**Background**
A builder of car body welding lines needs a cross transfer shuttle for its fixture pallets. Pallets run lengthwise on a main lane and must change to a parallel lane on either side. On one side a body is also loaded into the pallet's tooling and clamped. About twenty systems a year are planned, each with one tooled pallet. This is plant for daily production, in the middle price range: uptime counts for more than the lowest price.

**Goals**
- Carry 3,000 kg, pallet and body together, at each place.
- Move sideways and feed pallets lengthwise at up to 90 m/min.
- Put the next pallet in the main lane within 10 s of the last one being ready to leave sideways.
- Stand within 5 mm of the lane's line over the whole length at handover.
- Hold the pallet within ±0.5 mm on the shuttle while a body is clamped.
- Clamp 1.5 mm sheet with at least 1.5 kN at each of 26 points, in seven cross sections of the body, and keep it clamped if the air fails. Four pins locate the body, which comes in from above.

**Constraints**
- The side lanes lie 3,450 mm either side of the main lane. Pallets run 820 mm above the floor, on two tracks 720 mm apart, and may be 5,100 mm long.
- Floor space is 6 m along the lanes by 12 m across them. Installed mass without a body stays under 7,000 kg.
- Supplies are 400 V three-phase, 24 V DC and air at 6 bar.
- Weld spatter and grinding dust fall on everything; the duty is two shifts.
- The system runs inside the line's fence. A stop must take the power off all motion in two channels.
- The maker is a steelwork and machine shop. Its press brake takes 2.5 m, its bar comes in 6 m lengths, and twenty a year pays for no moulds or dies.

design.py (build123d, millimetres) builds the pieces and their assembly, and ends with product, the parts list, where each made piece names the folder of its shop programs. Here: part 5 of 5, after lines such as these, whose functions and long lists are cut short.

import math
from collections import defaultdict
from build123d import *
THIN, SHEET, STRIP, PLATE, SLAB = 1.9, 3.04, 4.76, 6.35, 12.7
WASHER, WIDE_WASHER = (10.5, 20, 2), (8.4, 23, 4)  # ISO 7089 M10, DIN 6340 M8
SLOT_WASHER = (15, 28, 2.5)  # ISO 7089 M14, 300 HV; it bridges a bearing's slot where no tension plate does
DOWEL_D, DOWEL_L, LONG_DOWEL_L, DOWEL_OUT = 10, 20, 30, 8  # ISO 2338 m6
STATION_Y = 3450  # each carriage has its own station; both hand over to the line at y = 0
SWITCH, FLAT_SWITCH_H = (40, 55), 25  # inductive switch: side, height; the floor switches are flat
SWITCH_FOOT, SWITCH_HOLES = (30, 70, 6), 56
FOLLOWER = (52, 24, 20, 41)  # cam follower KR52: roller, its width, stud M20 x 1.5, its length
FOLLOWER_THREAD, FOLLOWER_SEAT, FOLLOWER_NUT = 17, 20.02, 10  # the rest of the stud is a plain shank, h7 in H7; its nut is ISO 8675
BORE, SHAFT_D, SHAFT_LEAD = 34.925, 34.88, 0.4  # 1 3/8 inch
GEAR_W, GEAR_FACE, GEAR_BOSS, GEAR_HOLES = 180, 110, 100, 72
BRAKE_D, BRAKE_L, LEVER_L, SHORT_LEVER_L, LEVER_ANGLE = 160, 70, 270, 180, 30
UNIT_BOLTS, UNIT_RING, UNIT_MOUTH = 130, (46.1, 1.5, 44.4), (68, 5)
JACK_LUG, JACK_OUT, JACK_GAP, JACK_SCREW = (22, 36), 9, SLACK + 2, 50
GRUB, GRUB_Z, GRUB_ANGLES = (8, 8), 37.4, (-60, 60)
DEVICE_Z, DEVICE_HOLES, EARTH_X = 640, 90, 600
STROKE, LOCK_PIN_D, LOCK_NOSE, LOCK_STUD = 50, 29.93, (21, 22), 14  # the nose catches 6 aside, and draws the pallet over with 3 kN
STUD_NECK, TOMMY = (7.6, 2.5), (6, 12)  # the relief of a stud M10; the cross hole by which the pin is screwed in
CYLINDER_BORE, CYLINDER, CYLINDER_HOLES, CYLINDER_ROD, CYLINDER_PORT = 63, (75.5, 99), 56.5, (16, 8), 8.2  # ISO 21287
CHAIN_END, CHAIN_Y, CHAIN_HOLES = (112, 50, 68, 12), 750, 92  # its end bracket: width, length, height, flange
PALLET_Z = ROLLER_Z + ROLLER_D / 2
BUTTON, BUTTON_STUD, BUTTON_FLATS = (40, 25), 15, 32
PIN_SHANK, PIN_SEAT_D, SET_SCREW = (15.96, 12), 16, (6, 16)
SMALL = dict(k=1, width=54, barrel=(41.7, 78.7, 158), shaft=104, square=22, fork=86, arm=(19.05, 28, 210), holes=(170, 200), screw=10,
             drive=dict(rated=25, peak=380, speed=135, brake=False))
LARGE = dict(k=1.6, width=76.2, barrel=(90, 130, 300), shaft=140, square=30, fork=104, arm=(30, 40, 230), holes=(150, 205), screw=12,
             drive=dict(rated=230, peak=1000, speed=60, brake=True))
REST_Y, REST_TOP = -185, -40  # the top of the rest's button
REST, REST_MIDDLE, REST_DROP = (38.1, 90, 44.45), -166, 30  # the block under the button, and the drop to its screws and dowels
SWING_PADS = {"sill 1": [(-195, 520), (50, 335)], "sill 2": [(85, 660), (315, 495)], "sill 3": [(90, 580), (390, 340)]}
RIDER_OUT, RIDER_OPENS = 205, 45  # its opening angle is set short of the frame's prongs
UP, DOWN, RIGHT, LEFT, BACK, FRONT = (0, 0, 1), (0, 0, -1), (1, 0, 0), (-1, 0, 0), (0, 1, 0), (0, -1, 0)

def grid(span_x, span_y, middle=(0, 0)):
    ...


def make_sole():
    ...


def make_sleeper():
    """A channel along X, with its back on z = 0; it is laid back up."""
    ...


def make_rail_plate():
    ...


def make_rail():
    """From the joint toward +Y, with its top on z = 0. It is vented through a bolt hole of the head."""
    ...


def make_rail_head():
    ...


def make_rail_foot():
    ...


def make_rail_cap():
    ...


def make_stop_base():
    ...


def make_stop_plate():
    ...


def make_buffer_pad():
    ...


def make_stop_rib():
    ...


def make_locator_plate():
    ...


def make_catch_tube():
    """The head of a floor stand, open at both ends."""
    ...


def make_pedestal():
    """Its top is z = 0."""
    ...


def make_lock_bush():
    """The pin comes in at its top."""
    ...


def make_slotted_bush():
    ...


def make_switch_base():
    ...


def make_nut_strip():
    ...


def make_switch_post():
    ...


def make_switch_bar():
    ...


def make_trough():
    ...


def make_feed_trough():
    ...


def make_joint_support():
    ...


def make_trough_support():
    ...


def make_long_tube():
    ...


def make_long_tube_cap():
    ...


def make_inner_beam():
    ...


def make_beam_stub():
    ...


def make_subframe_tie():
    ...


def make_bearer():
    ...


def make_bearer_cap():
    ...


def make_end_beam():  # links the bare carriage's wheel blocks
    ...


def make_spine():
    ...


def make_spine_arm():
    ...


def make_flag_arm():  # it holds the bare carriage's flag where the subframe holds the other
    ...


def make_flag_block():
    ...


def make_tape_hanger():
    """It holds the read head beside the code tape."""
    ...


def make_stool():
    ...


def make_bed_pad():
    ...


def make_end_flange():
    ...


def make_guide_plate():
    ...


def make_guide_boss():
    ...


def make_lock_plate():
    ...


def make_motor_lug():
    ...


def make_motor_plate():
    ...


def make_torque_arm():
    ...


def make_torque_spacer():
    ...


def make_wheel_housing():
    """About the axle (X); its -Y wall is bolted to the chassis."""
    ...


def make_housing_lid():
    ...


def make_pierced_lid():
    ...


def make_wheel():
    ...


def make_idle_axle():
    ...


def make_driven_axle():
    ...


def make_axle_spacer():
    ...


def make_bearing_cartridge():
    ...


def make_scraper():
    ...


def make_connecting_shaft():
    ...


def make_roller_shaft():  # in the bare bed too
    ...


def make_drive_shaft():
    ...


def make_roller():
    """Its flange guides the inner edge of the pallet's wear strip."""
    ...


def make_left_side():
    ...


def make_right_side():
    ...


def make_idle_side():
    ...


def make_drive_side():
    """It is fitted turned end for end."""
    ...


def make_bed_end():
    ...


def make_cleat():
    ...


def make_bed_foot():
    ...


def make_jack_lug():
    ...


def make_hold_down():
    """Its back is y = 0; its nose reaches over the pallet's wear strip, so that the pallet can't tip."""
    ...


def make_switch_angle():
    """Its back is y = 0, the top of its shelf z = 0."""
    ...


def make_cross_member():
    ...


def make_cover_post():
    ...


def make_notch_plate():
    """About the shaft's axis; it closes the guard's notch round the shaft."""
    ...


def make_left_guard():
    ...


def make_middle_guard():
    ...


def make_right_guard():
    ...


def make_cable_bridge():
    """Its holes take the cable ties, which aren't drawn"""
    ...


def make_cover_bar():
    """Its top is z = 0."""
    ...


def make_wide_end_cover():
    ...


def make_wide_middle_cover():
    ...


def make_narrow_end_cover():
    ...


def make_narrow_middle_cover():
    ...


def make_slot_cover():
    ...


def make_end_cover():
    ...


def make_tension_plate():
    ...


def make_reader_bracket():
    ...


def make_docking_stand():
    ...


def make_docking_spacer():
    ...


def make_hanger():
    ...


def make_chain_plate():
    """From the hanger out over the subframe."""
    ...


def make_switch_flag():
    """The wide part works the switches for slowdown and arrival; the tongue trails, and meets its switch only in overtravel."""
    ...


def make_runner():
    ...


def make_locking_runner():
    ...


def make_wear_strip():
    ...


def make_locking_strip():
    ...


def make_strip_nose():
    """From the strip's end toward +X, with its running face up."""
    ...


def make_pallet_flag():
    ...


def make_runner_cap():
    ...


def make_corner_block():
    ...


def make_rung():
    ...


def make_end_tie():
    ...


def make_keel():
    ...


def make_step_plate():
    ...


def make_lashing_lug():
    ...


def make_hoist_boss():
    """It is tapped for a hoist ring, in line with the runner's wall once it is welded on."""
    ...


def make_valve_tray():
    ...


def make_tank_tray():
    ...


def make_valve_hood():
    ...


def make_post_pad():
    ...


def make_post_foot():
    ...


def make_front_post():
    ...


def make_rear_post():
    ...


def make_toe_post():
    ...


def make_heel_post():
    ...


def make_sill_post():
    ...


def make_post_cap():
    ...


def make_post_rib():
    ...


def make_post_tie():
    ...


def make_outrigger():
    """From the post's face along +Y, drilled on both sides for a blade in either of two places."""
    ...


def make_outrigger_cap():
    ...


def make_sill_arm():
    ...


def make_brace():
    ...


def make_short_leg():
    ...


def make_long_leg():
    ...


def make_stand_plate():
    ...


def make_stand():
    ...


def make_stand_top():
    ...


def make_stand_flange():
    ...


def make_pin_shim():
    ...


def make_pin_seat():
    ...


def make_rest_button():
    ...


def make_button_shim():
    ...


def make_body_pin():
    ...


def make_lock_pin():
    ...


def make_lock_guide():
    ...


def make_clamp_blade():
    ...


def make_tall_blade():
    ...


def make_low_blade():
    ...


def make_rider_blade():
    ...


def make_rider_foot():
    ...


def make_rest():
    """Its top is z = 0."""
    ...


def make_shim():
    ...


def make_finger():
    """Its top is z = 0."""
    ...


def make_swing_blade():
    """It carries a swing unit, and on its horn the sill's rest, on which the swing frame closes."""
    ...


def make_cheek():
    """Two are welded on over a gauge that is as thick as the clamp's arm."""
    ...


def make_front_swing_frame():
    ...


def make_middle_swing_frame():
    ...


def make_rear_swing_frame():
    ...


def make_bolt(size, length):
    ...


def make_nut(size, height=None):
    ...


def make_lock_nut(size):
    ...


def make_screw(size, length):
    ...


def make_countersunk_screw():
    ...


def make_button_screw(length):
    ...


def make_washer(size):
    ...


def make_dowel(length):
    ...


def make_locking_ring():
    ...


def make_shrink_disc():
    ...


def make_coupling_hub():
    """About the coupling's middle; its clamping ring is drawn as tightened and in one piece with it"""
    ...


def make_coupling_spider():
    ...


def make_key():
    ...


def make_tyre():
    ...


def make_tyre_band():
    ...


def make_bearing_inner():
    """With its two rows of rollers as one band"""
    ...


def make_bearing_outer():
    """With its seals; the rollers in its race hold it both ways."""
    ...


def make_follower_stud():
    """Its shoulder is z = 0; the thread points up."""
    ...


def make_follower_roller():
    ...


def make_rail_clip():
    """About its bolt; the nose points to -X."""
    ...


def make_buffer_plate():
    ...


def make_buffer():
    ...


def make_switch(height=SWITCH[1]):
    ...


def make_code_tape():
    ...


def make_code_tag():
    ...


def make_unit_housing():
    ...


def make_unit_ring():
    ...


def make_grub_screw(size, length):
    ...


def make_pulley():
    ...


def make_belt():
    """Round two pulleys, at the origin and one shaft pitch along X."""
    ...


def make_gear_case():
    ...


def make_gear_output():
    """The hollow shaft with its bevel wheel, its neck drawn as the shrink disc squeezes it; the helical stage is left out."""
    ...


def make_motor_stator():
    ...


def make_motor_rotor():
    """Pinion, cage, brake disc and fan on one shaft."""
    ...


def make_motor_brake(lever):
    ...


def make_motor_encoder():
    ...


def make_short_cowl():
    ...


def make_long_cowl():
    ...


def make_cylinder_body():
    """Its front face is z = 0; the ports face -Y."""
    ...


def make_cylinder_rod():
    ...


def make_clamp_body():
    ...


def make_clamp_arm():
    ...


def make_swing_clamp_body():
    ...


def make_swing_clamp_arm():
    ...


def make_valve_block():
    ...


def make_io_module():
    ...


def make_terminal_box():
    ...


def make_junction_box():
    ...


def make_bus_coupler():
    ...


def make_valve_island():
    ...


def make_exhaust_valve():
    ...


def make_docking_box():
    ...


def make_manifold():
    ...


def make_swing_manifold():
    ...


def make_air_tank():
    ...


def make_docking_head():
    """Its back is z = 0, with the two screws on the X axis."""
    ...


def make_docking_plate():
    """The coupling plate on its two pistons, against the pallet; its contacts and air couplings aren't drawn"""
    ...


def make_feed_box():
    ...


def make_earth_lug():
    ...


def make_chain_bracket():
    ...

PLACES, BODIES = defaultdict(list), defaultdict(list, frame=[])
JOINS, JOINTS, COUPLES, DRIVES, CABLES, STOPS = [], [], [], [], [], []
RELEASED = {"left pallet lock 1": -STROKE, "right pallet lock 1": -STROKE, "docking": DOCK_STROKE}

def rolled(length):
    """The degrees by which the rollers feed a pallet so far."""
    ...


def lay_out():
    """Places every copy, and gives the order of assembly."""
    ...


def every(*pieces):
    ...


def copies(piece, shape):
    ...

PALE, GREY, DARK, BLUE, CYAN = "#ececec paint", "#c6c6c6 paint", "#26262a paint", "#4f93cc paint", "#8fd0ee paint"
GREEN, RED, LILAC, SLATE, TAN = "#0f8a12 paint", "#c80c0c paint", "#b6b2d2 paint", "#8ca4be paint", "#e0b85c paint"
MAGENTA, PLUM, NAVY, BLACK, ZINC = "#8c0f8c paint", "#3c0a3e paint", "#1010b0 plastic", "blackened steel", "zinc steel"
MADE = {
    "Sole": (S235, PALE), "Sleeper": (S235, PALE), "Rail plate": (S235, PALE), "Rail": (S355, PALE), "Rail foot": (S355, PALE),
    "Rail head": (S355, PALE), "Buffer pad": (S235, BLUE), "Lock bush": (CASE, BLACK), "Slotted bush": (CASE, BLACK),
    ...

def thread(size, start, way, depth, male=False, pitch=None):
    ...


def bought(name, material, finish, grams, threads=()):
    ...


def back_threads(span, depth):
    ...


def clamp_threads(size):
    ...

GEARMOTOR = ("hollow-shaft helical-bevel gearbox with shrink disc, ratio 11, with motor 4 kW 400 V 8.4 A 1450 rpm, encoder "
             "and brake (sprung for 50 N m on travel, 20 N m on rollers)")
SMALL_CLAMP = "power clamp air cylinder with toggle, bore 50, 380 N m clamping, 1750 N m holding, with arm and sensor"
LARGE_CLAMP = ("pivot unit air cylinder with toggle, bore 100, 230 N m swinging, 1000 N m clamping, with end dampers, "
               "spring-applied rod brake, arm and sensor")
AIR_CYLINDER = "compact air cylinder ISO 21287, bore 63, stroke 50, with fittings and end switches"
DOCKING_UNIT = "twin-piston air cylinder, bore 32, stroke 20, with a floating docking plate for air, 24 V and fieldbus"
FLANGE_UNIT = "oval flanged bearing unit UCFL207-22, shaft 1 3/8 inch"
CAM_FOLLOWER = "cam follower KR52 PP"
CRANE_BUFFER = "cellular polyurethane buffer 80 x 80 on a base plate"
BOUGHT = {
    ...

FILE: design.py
    "Guide roller stud": bought(CAM_FOLLOWER, "hardened steel", "bright steel", 240, [thread(20, (0, 0, FOLLOWER[3]), DOWN, FOLLOWER_THREAD, True, 1.5)]),
    "Guide roller": bought(CAM_FOLLOWER, "bearing steel 100Cr6", "bright steel", 220),
    "Rail clip": bought("forged rail clip for M12", "steel", ZINC, 220),
    "Buffer": bought(CRANE_BUFFER, "polyurethane", "#e01010 plastic", 200),
    "Buffer plate": bought(CRANE_BUFFER, "steel", BLACK, 420),
    "Proximity switch": bought("inductive proximity switch 40 x 40, range 20, 24 V, M12 plug", "PBT", "#0c5a50 plastic", 130),
    "Floor switch": bought("flat inductive proximity switch 40 x 40 x 25, range 20, 24 V, M12 plug", "PBT", "#0c5a50 plastic", 80),
    "Tape reader": bought("safety read head for a position code tape, PL e, 24 V, M12 plug", "PBT", "#10304a plastic", 200),
    "Code tape": bought("self-adhesive absolute position code tape, 25 wide, 8 m", "PET", "#ececec plastic", 140),
    "Code reader": bought("RFID read head 40 x 40, 24 V, M12 plug", "PBT", "#10304a plastic", 130),
    "Code tag": bought("passive RFID tag for mounting on steel", "PBT", "#10304a plastic", 35),
    "Flange bearing": bought(FLANGE_UNIT, "cast iron", DARK, 1034),
    "Flange bearing ring": bought(FLANGE_UNIT, "bearing steel 100Cr6", "bright steel", 216,
                                  [thread(GRUB[0], out * BORE / 2 + (0, 0, GRUB_Z), out, (UNIT_RING[0] - BORE) / 2)
                                   for out in (Vector(RIGHT).rotate(Axis.Z, angle) for angle in GRUB_ANGLES)]),
    "Pulley": bought("timing pulley 8M, 40 teeth, 36 mm belt, bore 1 3/8 inch, recessed for a locking assembly", "steel", BLACK, 1950),
    "Toothed belt": bought("polyurethane timing belt 8M with carbon cords, 36 wide, endless, 2320 long", "polyurethane rubber", "black rubber", 390),
    **{f"{job} gear case": bought(GEARMOTOR, "cast iron", finish, 24000, [thread(10, (*hole, -GEAR_FACE), UP, 18) for hole in grid(GEAR_HOLES, GEAR_HOLES)])
       for job, finish in (("Roller", RED), ("Travel", "#4a4a4a paint"))},
    "Roller motor stator": bought(GEARMOTOR, "aluminium", RED, 26000),
    "Roller motor cowl": bought(GEARMOTOR, "aluminium", RED, 1700),
    "Travel motor stator": bought(GEARMOTOR, "aluminium", "#4a4a4a paint", 26000),
    "Travel motor cowl": bought(GEARMOTOR, "aluminium", "#4a4a4a paint", 1000),
    "Gear output": bought(GEARMOTOR, "steel", "bright steel", 7000),
    "Shrink disc": bought(GEARMOTOR, "steel", BLACK, 600),
    "Motor rotor": bought(GEARMOTOR, "steel", "bright steel", 13000),
    **{f"{job} motor brake": bought(GEARMOTOR, "steel", BLACK, 7500) for job in ("Roller", "Travel")},
    "Motor encoder": bought(GEARMOTOR, "aluminium", "aluminium", 300),
    "Lock cylinder": bought(AIR_CYLINDER, "aluminium", DARK, 1150, [thread(8, (*hole, 0), DOWN, 16) for hole in grid(CYLINDER_HOLES, CYLINDER_HOLES)]),
    "Lock cylinder rod": bought(AIR_CYLINDER, "stainless steel", "stainless steel", 250, [thread(10, (0, 0, CYLINDER_ROD[1]), DOWN, 16)]),
    "Clamp body": bought(SMALL_CLAMP, "aluminium", DARK, 2800, clamp_threads(SMALL)),
    "Front clamp body": bought(SMALL_CLAMP, "aluminium", "#0a5c9c paint", 2800, clamp_threads(SMALL)),
    "Clamp arm": bought(SMALL_CLAMP, "steel", MAGENTA, 2100),
    "Swing clamp body": bought(LARGE_CLAMP, "aluminium", DARK, 18000, clamp_threads(LARGE)),
    "Swing clamp arm": bought(LARGE_CLAMP, "steel", MAGENTA, 5000),
    "Valve block": bought("valve block, four 5/2 solenoid valves, 24 V, with filter and pressure switch", "aluminium", "aluminium", 1200, back_threads(DEVICE_HOLES, 12)),
    "IO module": bought("fieldbus I/O module IP67, 24 V, fused at 4 A, 14 M12 sockets", "PA6", "black plastic", 450, back_threads(DEVICE_HOLES, 12)),
    "Terminal box": bought("motor terminal box IP65, 400 V 25 A, four hybrid plugs and an earth gland", "aluminium", GREY, 1400, back_threads(DEVICE_HOLES, 12)),
    "Feed box": bought("connector box IP65 with fieldbus inputs and a modular inlet: 400 V 25 A, 24 V 10 A, air", "aluminium", PALE, 1300, back_threads(CHAIN_HOLES, 14)),
    "Junction box": bought("sensor junction box IP65, 24 V, six M12 sockets", "steel", LILAC, 4200),
    "Bus coupler": bought("fieldbus coupler with safety outputs in a box IP65, 24 V 4 A", "steel", LILAC, 2600),
    "Valve island": bought("valve island, ten 5/2 solenoid valves G3/8, 24 V", "aluminium", DARK, 9500),
    "Manifold": bought("air manifold G1/4 with M12 sensor splitter", "aluminium", DARK, 1000),
    "Swing manifold": bought("air manifold G1/4 with sequence valves and M12 sensor splitter", "aluminium", DARK, 1200),
    "Air tank": bought("air reservoir 7 l, 10 bar, with check valve", "steel", LILAC, 8500),
    "Exhaust valve": bought("safety exhaust valve G1/2, two monitored solenoid channels, spring return, 24 V, with soft start and silencer", "aluminium", DARK, 2200),
    "Docking box": bought("docking socket box for air, 24 V and fieldbus", "aluminium", LILAC, 4500),
    "Docking head": bought(DOCKING_UNIT, "aluminium", DARK, 2100, back_threads(SWITCH_HOLES, 16)),
    "Docking plate": bought(DOCKING_UNIT, "aluminium", "#b8b400 paint", 400),
    "Chain bracket": bought("end bracket for a closed drag chain 64 x 64", "aluminium", "aluminium", 420, back_threads(CHAIN_HOLES, CHAIN_END[3])),
    "Earth lug": bought("bare ring terminal 6 mm2, M6", "copper, tinned", "tin", 2.1),
}

PIECES = {name: {"folder": name.lower().replace(" ", "_"), "material": material, "finish": finish} for name, (material, finish) in MADE.items()} | BOUGHT
PIECES["End rung"]["folder"] = "rung"
PIECES["Rest button"]["threads"] = [thread(10, (0, 0, -BUTTON_STUD), UP, BUTTON_STUD - STUD_NECK[1], True)]
PIECES["Stand top"]["threads"] = [thread(10, (0, 0, 0), UP, SLAB)]
PIECES["Rest"]["threads"] = [thread(10, (0, REST_Y - REST_MIDDLE, 0), DOWN, BUTTON_STUD)]
for piece, pads in zip(("Front", "Middle", "Rear"), SWING_PADS.values()):
    PIECES[f"{piece} swing frame"]["threads"] = [thread(10, (*pad, 0), UP, SLAB) for pad in pads]

if __name__ == "__main__":
    order = lay_out()
    assembly = Compound(children=[
        *copies("Sole", make_sole()),  # Sole
        *copies("Sleeper", make_sleeper()),  # Sleeper
        *copies("Rail plate", make_rail_plate()),  # Rail plate
        *copies("Rail", make_rail()),  # Rail
        *copies("Rail head", make_rail_head()),  # Rail head
        *copies("Rail foot", make_rail_foot()),  # Rail foot
        *copies("Rail cap", make_rail_cap()),  # Rail cap
        *copies("Stop base", make_stop_base()),  # Stop base
        *copies("Stop plate", make_stop_plate()),  # Stop plate
        *copies("Stop rib", make_stop_rib()),  # Stop rib
        *copies("Buffer pad", make_buffer_pad()),  # Buffer pad
        *copies("Locator plate", make_locator_plate()),  # Locator plate
        *copies("Pedestal", make_pedestal()),  # Pedestal
        *copies("Catch tube", make_catch_tube()),  # Catch tube
        *copies("Lock bush", make_lock_bush()),  # Lock bush
        *copies("Slotted bush", make_slotted_bush()),  # Slotted bush
        *copies("Switch base", make_switch_base()),  # Switch base
        *copies("Nut strip", make_nut_strip()),  # Nut strip
        *copies("Switch post", make_switch_post()),  # Switch post
        *copies("Switch bar", make_switch_bar()),  # Switch bar
        *copies("Trough", make_trough()),  # Trough
        *copies("Feed trough", make_feed_trough()),  # Feed trough
        *copies("Joint support", make_joint_support()),  # Joint support
        *copies("Trough support", make_trough_support()),  # Trough support
        *copies("Long tube", make_long_tube()),  # Long tube
        *copies("Long tube cap", make_long_tube_cap()),  # Long tube cap
        *copies("Inner beam", make_inner_beam()),  # Inner beam
        *copies("Beam stub", make_beam_stub()),  # Beam stub
        *copies("Subframe tie", make_subframe_tie()),  # Subframe tie
        *copies("Bearer", make_bearer()),  # Bearer
        *copies("Bearer cap", make_bearer_cap()),  # Bearer cap
        *copies("End beam", make_end_beam()),  # End beam
        *copies("Spine", make_spine()),  # Spine
        *copies("Spine arm", make_spine_arm()),  # Spine arm
        *copies("Flag arm", make_flag_arm()),  # Flag arm
        *copies("Flag block", make_flag_block()),  # Flag block
        *copies("Tape hanger", make_tape_hanger()),  # Tape hanger
        *copies("Stool", make_stool()),  # Stool
        *copies("Bed pad", make_bed_pad()),  # Bed pad
        *copies("End flange", make_end_flange()),  # End flange
        *copies("Guide plate", make_guide_plate()),  # Guide plate
        *copies("Guide boss", make_guide_boss()),  # Guide boss
        *copies("Lock plate", make_lock_plate()),  # Lock plate
        *copies("Motor lug", make_motor_lug()),  # Motor lug
        *copies("Motor plate", make_motor_plate()),  # Motor plate
        *copies("Torque arm", make_torque_arm()),  # Torque arm
        *copies("Torque spacer", make_torque_spacer()),  # Torque spacer
        *copies("Wheel housing", make_wheel_housing()),  # Wheel housing
        *copies("Housing lid", make_housing_lid()),  # Housing lid
        *copies("Pierced lid", make_pierced_lid()),  # Pierced lid
        *copies("Wheel", make_wheel()),  # Wheel
        *copies("Idle axle", make_idle_axle()),  # Idle axle
        *copies("Driven axle", make_driven_axle()),  # Driven axle
        *copies("Axle spacer", make_axle_spacer()),  # Axle spacer
        *copies("Bearing cartridge", make_bearing_cartridge()),  # Bearing cartridge
        *copies("Scraper", make_scraper()),  # Scraper
        *copies("Connecting shaft", make_connecting_shaft()),  # Connecting shaft
        *copies("Roller shaft", make_roller_shaft()),  # Roller shaft
        *copies("Drive shaft", make_drive_shaft()),  # Drive shaft
        *copies("Roller", make_roller()),  # Roller
        *copies("Left side", make_left_side()),  # Left side
        *copies("Right side", make_right_side()),  # Right side
        *copies("Idle side", make_idle_side()),  # Idle side
        *copies("Drive side", make_drive_side()),  # Drive side
        *copies("Bed end", make_bed_end()),  # Bed end
        *copies("Cleat", make_cleat()),  # Cleat
        *copies("Jack lug", make_jack_lug()),  # Jack lug
        *copies("Bed foot", make_bed_foot()),  # Bed foot
        *copies("Hold down", make_hold_down()),  # Hold down
        *copies("Switch angle", make_switch_angle()),  # Switch angle
        *copies("Cross member", make_cross_member()),  # Cross member
        *copies("Cover post", make_cover_post()),  # Cover post
        *copies("Cable bridge", make_cable_bridge()),  # Cable bridge
        *copies("Left guard", make_left_guard()),  # Left guard
        *copies("Middle guard", make_middle_guard()),  # Middle guard
        *copies("Right guard", make_right_guard()),  # Right guard
        *copies("Notch plate", make_notch_plate()),  # Notch plate
        *copies("Wide end cover", make_wide_end_cover()),  # Wide end cover
        *copies("Wide middle cover", make_wide_middle_cover()),  # Wide middle cover
        *copies("Narrow end cover", make_narrow_end_cover()),  # Narrow end cover
        *copies("Narrow middle cover", make_narrow_middle_cover()),  # Narrow middle cover
        *copies("Cover bar", make_cover_bar()),  # Cover bar
        *copies("Slot cover", make_slot_cover()),  # Slot cover
        *copies("End cover", make_end_cover()),  # End cover
        *copies("Tension plate", make_tension_plate()),  # Tension plate
        *copies("Reader bracket", make_reader_bracket()),  # Reader bracket
        *copies("Docking stand", make_docking_stand()),  # Docking stand
        *copies("Docking spacer", make_docking_spacer()),  # Docking spacer
        *copies("Hanger", make_hanger()),  # Hanger
        *copies("Chain plate", make_chain_plate()),  # Chain plate
        *copies("Switch flag", make_switch_flag()),  # Switch flag
        *copies("Lock guide", make_lock_guide()),  # Lock guide
        *copies("Lock pin", make_lock_pin()),  # Lock pin
        *copies("Runner", make_runner()),  # Runner
        *copies("Locking runner", make_locking_runner()),  # Locking runner
        *copies("Wear strip", make_wear_strip()),  # Wear strip
        *copies("Locking strip", make_locking_strip()),  # Locking strip
        *copies("Strip nose", make_strip_nose()),  # Strip nose
        *copies("Pallet flag", make_pallet_flag()),  # Pallet flag
        *copies("Runner cap", make_runner_cap()),  # Runner cap
        *copies("Corner block", make_corner_block()),  # Corner block
        *copies("Rung", make_rung()),  # Rung
        *copies("End rung", make_rung()),  # End rung
        *copies("End tie", make_end_tie()),  # End tie
        *copies("Keel", make_keel()),  # Keel
        *copies("Step plate", make_step_plate()),  # Step plate
        *copies("Lashing lug", make_lashing_lug()),  # Lashing lug
        *copies("Hoist boss", make_hoist_boss()),  # Hoist boss
        *copies("Valve tray", make_valve_tray()),  # Valve tray
        *copies("Tank tray", make_tank_tray()),  # Tank tray
        *copies("Valve hood", make_valve_hood()),  # Valve hood
        *copies("Post pad", make_post_pad()),  # Post pad
        *copies("Post foot", make_post_foot()),  # Post foot
        *copies("Front post", make_front_post()),  # Front post
        *copies("Rear post", make_rear_post()),  # Rear post
        *copies("Toe post", make_toe_post()),  # Toe post
        *copies("Heel post", make_heel_post()),  # Heel post
        *copies("Sill post", make_sill_post()),  # Sill post
        *copies("Post cap", make_post_cap()),  # Post cap
        *copies("Post rib", make_post_rib()),  # Post rib
        *copies("Post tie", make_post_tie()),  # Post tie
        *copies("Outrigger", make_outrigger()),  # Outrigger
        *copies("Outrigger cap", make_outrigger_cap()),  # Outrigger cap
        *copies("Sill arm", make_sill_arm()),  # Sill arm
        *copies("Brace", make_brace()),  # Brace
        *copies("Short leg", make_short_leg()),  # Short leg
        *copies("Long leg", make_long_leg()),  # Long leg
        *copies("Stand plate", make_stand_plate()),  # Stand plate
        *copies("Stand", make_stand()),  # Stand
        *copies("Stand top", make_stand_top()),  # Stand top
        *copies("Stand flange", make_stand_flange()),  # Stand flange
        *copies("Pin shim", make_pin_shim()),  # Pin shim
        *copies("Pin seat", make_pin_seat()),  # Pin seat
        *copies("Rest button", make_rest_button()),  # Rest button
        *copies("Button shim", make_button_shim()),  # Button shim
        *copies("Body pin", make_body_pin()),  # Body pin
        *copies("Clamp blade", make_clamp_blade()),  # Clamp blade
        *copies("Tall blade", make_tall_blade()),  # Tall blade
        *copies("Low blade", make_low_blade()),  # Low blade
        *copies("Rider blade", make_rider_blade()),  # Rider blade
        *copies("Rider foot", make_rider_foot()),  # Rider foot
        *copies("Rest", make_rest()),  # Rest
        *copies("Shim", make_shim()),  # Shim
        *copies("Finger", make_finger()),  # Finger
        *copies("Swing blade", make_swing_blade()),  # Swing blade
        *copies("Cheek", make_cheek()),  # Cheek
        *copies("Front swing frame", make_front_swing_frame()),  # Front swing frame
        *copies("Middle swing frame", make_middle_swing_frame()),  # Middle swing frame
        *copies("Rear swing frame", make_rear_swing_frame()),  # Rear swing frame
        *copies("Screw M6x12", make_screw(6, 12)),  # Screw M6x12
        *copies("Screw M6x14", make_screw(6, 14)),  # Screw M6x14
        *copies("Screw M6x16", make_screw(6, 16)),  # Screw M6x16
        *copies("Screw M6x25", make_screw(6, 25)),  # Screw M6x25
        *copies("Screw M8x16", make_screw(8, 16)),  # Screw M8x16
        *copies("Screw M8x20", make_screw(8, 20)),  # Screw M8x20
        *copies("Screw M8x25", make_screw(8, 25)),  # Screw M8x25
        *copies("Screw M8x35", make_screw(8, 35)),  # Screw M8x35
        *copies("Screw M8x40", make_screw(8, 40)),  # Screw M8x40
        *copies("Screw M8x50", make_screw(8, 50)),  # Screw M8x50
        *copies("Screw M8x90", make_screw(8, 90)),  # Screw M8x90
        *copies("Screw M10x20", make_screw(10, 20)),  # Screw M10x20
        *copies("Screw M10x25", make_screw(10, 25)),  # Screw M10x25
        *copies("Screw M10x40", make_screw(10, 40)),  # Screw M10x40
        *copies("Screw M12x25", make_screw(12, 25)),  # Screw M12x25
        *copies("Screw M12x35", make_screw(12, 35)),  # Screw M12x35
        *copies("Screw M12x65", make_screw(12, 65)),  # Screw M12x65
        *copies("Levelling stud", make_bolt(20, 200)),  # Levelling stud
        *copies("Jack screw", make_bolt(8, JACK_SCREW)),  # Jack screw
        *copies("Bolt M12x75", make_bolt(12, 75)),  # Bolt M12x75
        *copies("Bolt M14x40", make_bolt(14, 40)),  # Bolt M14x40
        *copies("Bolt M14x50", make_bolt(14, 50)),  # Bolt M14x50
        *copies("Lock nut M12", make_lock_nut(12)),  # Lock nut M12
        *copies("Lock nut M14", make_lock_nut(14)),  # Lock nut M14
        *copies("Nut M8", make_nut(8)),  # Nut M8
        *copies("Nut M20", make_nut(20)),  # Nut M20
        *copies("Guide roller nut", make_nut(20, FOLLOWER_NUT)),  # Guide roller nut
        *copies("Cover screw", make_button_screw(12)),  # Cover screw
        *copies("Trough screw", make_button_screw(10)),  # Trough screw
        *copies("Earth screw", make_screw(6, 8)),  # Earth screw
        *copies("Grub screw", make_grub_screw(*GRUB)),  # Grub screw
        *copies("Set screw", make_grub_screw(*SET_SCREW)),  # Set screw
        *copies("Countersunk screw", make_countersunk_screw()),  # Countersunk screw
        *copies("Washer", make_washer(WASHER)),  # Washer
        *copies("Wide washer", make_washer(WIDE_WASHER)),  # Wide washer
        *copies("Slot washer", make_washer(SLOT_WASHER)),  # Slot washer
        *copies("Dowel", make_dowel(DOWEL_L)),  # Dowel
        *copies("Long dowel", make_dowel(LONG_DOWEL_L)),  # Long dowel
        *copies("Locking ring", make_locking_ring()),  # Locking ring
        *copies("Coupling hub", make_coupling_hub()),  # Coupling hub

        *copies("Coupling spider", make_coupling_spider()),  # Coupling spider
        *copies("Key", make_key()),  # Key
        *copies("Tyre", make_tyre()),  # Tyre
        *copies("Tyre band", make_tyre_band()),  # Tyre band
        *copies("Bearing inner ring", make_bearing_inner()),  # Bearing inner ring
        *copies("Bearing outer ring", make_bearing_outer()),  # Bearing outer ring
        *copies("Guide roller stud", make_follower_stud()),  # Guide roller stud
        *copies("Guide roller", make_follower_roller()),  # Guide roller
        *copies("Rail clip", make_rail_clip()),  # Rail clip
        *copies("Buffer", make_buffer()),  # Buffer
        *copies("Buffer plate", make_buffer_plate()),  # Buffer plate
        *copies("Proximity switch", make_switch()),  # Proximity switch
        *copies("Floor switch", make_switch(FLAT_SWITCH_H)),  # Floor switch
        *copies("Tape reader", make_switch()),  # Tape reader
        *copies("Code tape", make_code_tape()),  # Code tape
        *copies("Code reader", make_switch()),  # Code reader
        *copies("Code tag", make_code_tag()),  # Code tag
        *copies("Flange bearing", make_unit_housing()),  # Flange bearing
        *copies("Flange bearing ring", make_unit_ring()),  # Flange bearing ring
        *copies("Pulley", make_pulley()),  # Pulley
        *copies("Toothed belt", make_belt()),  # Toothed belt
        *copies("Roller gear case", make_gear_case()),  # Roller gear case
        *copies("Roller motor stator", make_motor_stator()),  # Roller motor stator
        *copies("Roller motor cowl", make_long_cowl()),  # Roller motor cowl
        *copies("Travel gear case", make_gear_case()),  # Travel gear case
        *copies("Travel motor stator", make_motor_stator()),  # Travel motor stator
        *copies("Travel motor cowl", make_short_cowl()),  # Travel motor cowl
        *copies("Gear output", make_gear_output()),  # Gear output
        *copies("Shrink disc", make_shrink_disc()),  # Shrink disc
        *copies("Motor rotor", make_motor_rotor()),  # Motor rotor
        *copies("Motor encoder", make_motor_encoder()),  # Motor encoder
        *copies("Lock cylinder", make_cylinder_body()),  # Lock cylinder
        *copies("Lock cylinder rod", make_cylinder_rod()),  # Lock cylinder rod
        *copies("Clamp body", make_clamp_body()),  # Clamp body
        *copies("Front clamp body", make_clamp_body()),  # Front clamp body
        *copies("Clamp arm", make_clamp_arm()),  # Clamp arm
        *copies("Swing clamp body", make_swing_clamp_body()),  # Swing clamp body
        *copies("Swing clamp arm", make_swing_clamp_arm()),  # Swing clamp arm
        *copies("Valve block", make_valve_block()),  # Valve block
        *copies("IO module", make_io_module()),  # IO module
        *copies("Terminal box", make_terminal_box()),  # Terminal box
        *copies("Junction box", make_junction_box()),  # Junction box
        *copies("Bus coupler", make_bus_coupler()),  # Bus coupler
        *copies("Valve island", make_valve_island()),  # Valve island
        *copies("Docking box", make_docking_box()),  # Docking box
        *copies("Manifold", make_manifold()),  # Manifold
        *copies("Swing manifold", make_swing_manifold()),  # Swing manifold
        *copies("Air tank", make_air_tank()),  # Air tank
        *copies("Exhaust valve", make_exhaust_valve()),  # Exhaust valve
        *copies("Docking head", make_docking_head()),  # Docking head
        *copies("Docking plate", make_docking_plate()),  # Docking plate
        *copies("Feed box", make_feed_box()),  # Feed box
        *copies("Earth lug", make_earth_lug()),  # Earth lug
        *copies("Chain bracket", make_chain_bracket()),  # Chain bracket
        *copies("Roller motor brake", make_motor_brake(LEVER_L)),  # Roller motor brake
        *copies("Travel motor brake", make_motor_brake(SHORT_LEVER_L)),  # Travel motor brake
    ])

    swings, riders, clamps = ([joint["name"] for joint in JOINTS if joint["name"].endswith(kind)] for kind in ("swing", "rider", "clamp"))
    product = {
        "name": "Welding fixture shuttle transfer system",
        "yearly": 20,
        "pieces": PIECES,
        "bodies": dict(BODIES),
        "joins": JOINS,
        # A rest is screwed to its blade and reamed tight through both; its own holes are then opened, and the two stay a marked pair.
        "tolerances": {"together": [["Rest", f"{kind} blade"] for kind in ("Clamp", "Tall", "Low", "Rider", "Swing")]},
        "joints": JOINTS,
        "stops": STOPS,
        "couples": COUPLES,
        "drives": DRIVES,
        "tools": [{"on": f"Drive side-{n}", "at": [0, y, PALLET_Z], "payload_kg": 3000} for n, y in ((1, STATION_Y), (2, -STATION_Y))],
        # The cabinet (main switch, fuses, PLC, safety controller, four inverters, stop buttons) stands apart; its lines plug into the feed box's top.
        # 400 V: one inverter a motor, behind fuses of 16 A: 8.4 A rated, 13 A peak. A hybrid cable (4 x 2.5 mm2 with earth, brake and thermistor cores)
        #   runs from the feed box through the drag chain to the bed's terminal box, and on to the travel or the roller motor with its brake.
        # Earth: the tyres insulate, so each bed has a wire from its terminal box to a screw of its own; so has the trough, from the feed box.
        # 24 V, fused at 10 A, with the fieldbus: through the drag chain to each bed's IO module (4 A). That reads both motor encoders, the tape reader,
        #   the end switches of the lock cylinders, four pallet switches (two for slowdown, two for home) and the code reader, and drives the valve block.
        #   Seven floor switches plug into the feed box.
        # Air, 6 bar: through the drag chain to the valve block, and from there to the locks and the docking head. A brake is lifted while a lock pin enters.
        # Only the loaded carriage has a code reader and a docking head. That passes air and 24 V to the pallet: air to the tank, and through the exhaust
        #   valve to the valve island, whose twin hoses reach two clamps through each manifold (two swings, and their riders in sequence); 24 V to the
        #   bus coupler, which drives exhaust valve and island and reads the clamps' sensors through four junction boxes.
        # The safety controller takes each carriage's place and speed from the code tape, at the line's lane too. It trips the brakes on a ramp that ends
        #   at 0.25 m/s before the end buffers and before the other carriage: 140 J at the rated load, on two buffers of 400 J.
        # The shuttle runs inside its line's fence, which isn't drawn. A stop button or an opened gate takes the torque off all inverters and the 24 V off
        #   all valves, in two channels, and vents the air supply. The exhaust valve then shuts the tank off and vents the island and all 26 cylinders,
        #   as it does when the pallet undocks; motor brakes and the swings' rod brakes fall in, and closed toggles stay locked.
        "cables": CABLES,
        "order": order,
        "show": [
            {"move": dict.fromkeys(swings, 90) | dict.fromkeys(riders, RIDER_OPENS), "seconds": 1.5},
            {"move": {"travel 1": -STATION_Y} | dict.fromkeys(riders, 0), "seconds": 2.3},
            {"move": {"travel 1": 0, "travel 2": STATION_Y}, "seconds": 2.3},
            {"move": {"floor lock 1": STROKE, "rollers 2c": 360} | dict.fromkeys(riders, RIDER_OPENS), "seconds": 0.5},
            {"move": {"travel 2": 0} | dict.fromkeys(swings, 0), "seconds": 2.3},
            {"move": {"floor lock 2": STROKE} | RELEASED | dict.fromkeys(clamps, 90), "seconds": 0.7},
            {"move": {"rollers 1c": rolled(1500)}, "seconds": 1.2},
        ],
        "stands": False,
        "mounted": every("Sole", "Locator plate", "Switch base", "Joint support", "Trough support"),  # their floor anchors aren't drawn
        "spec": {"volts": 400, "grams": 6_250_000},
    }
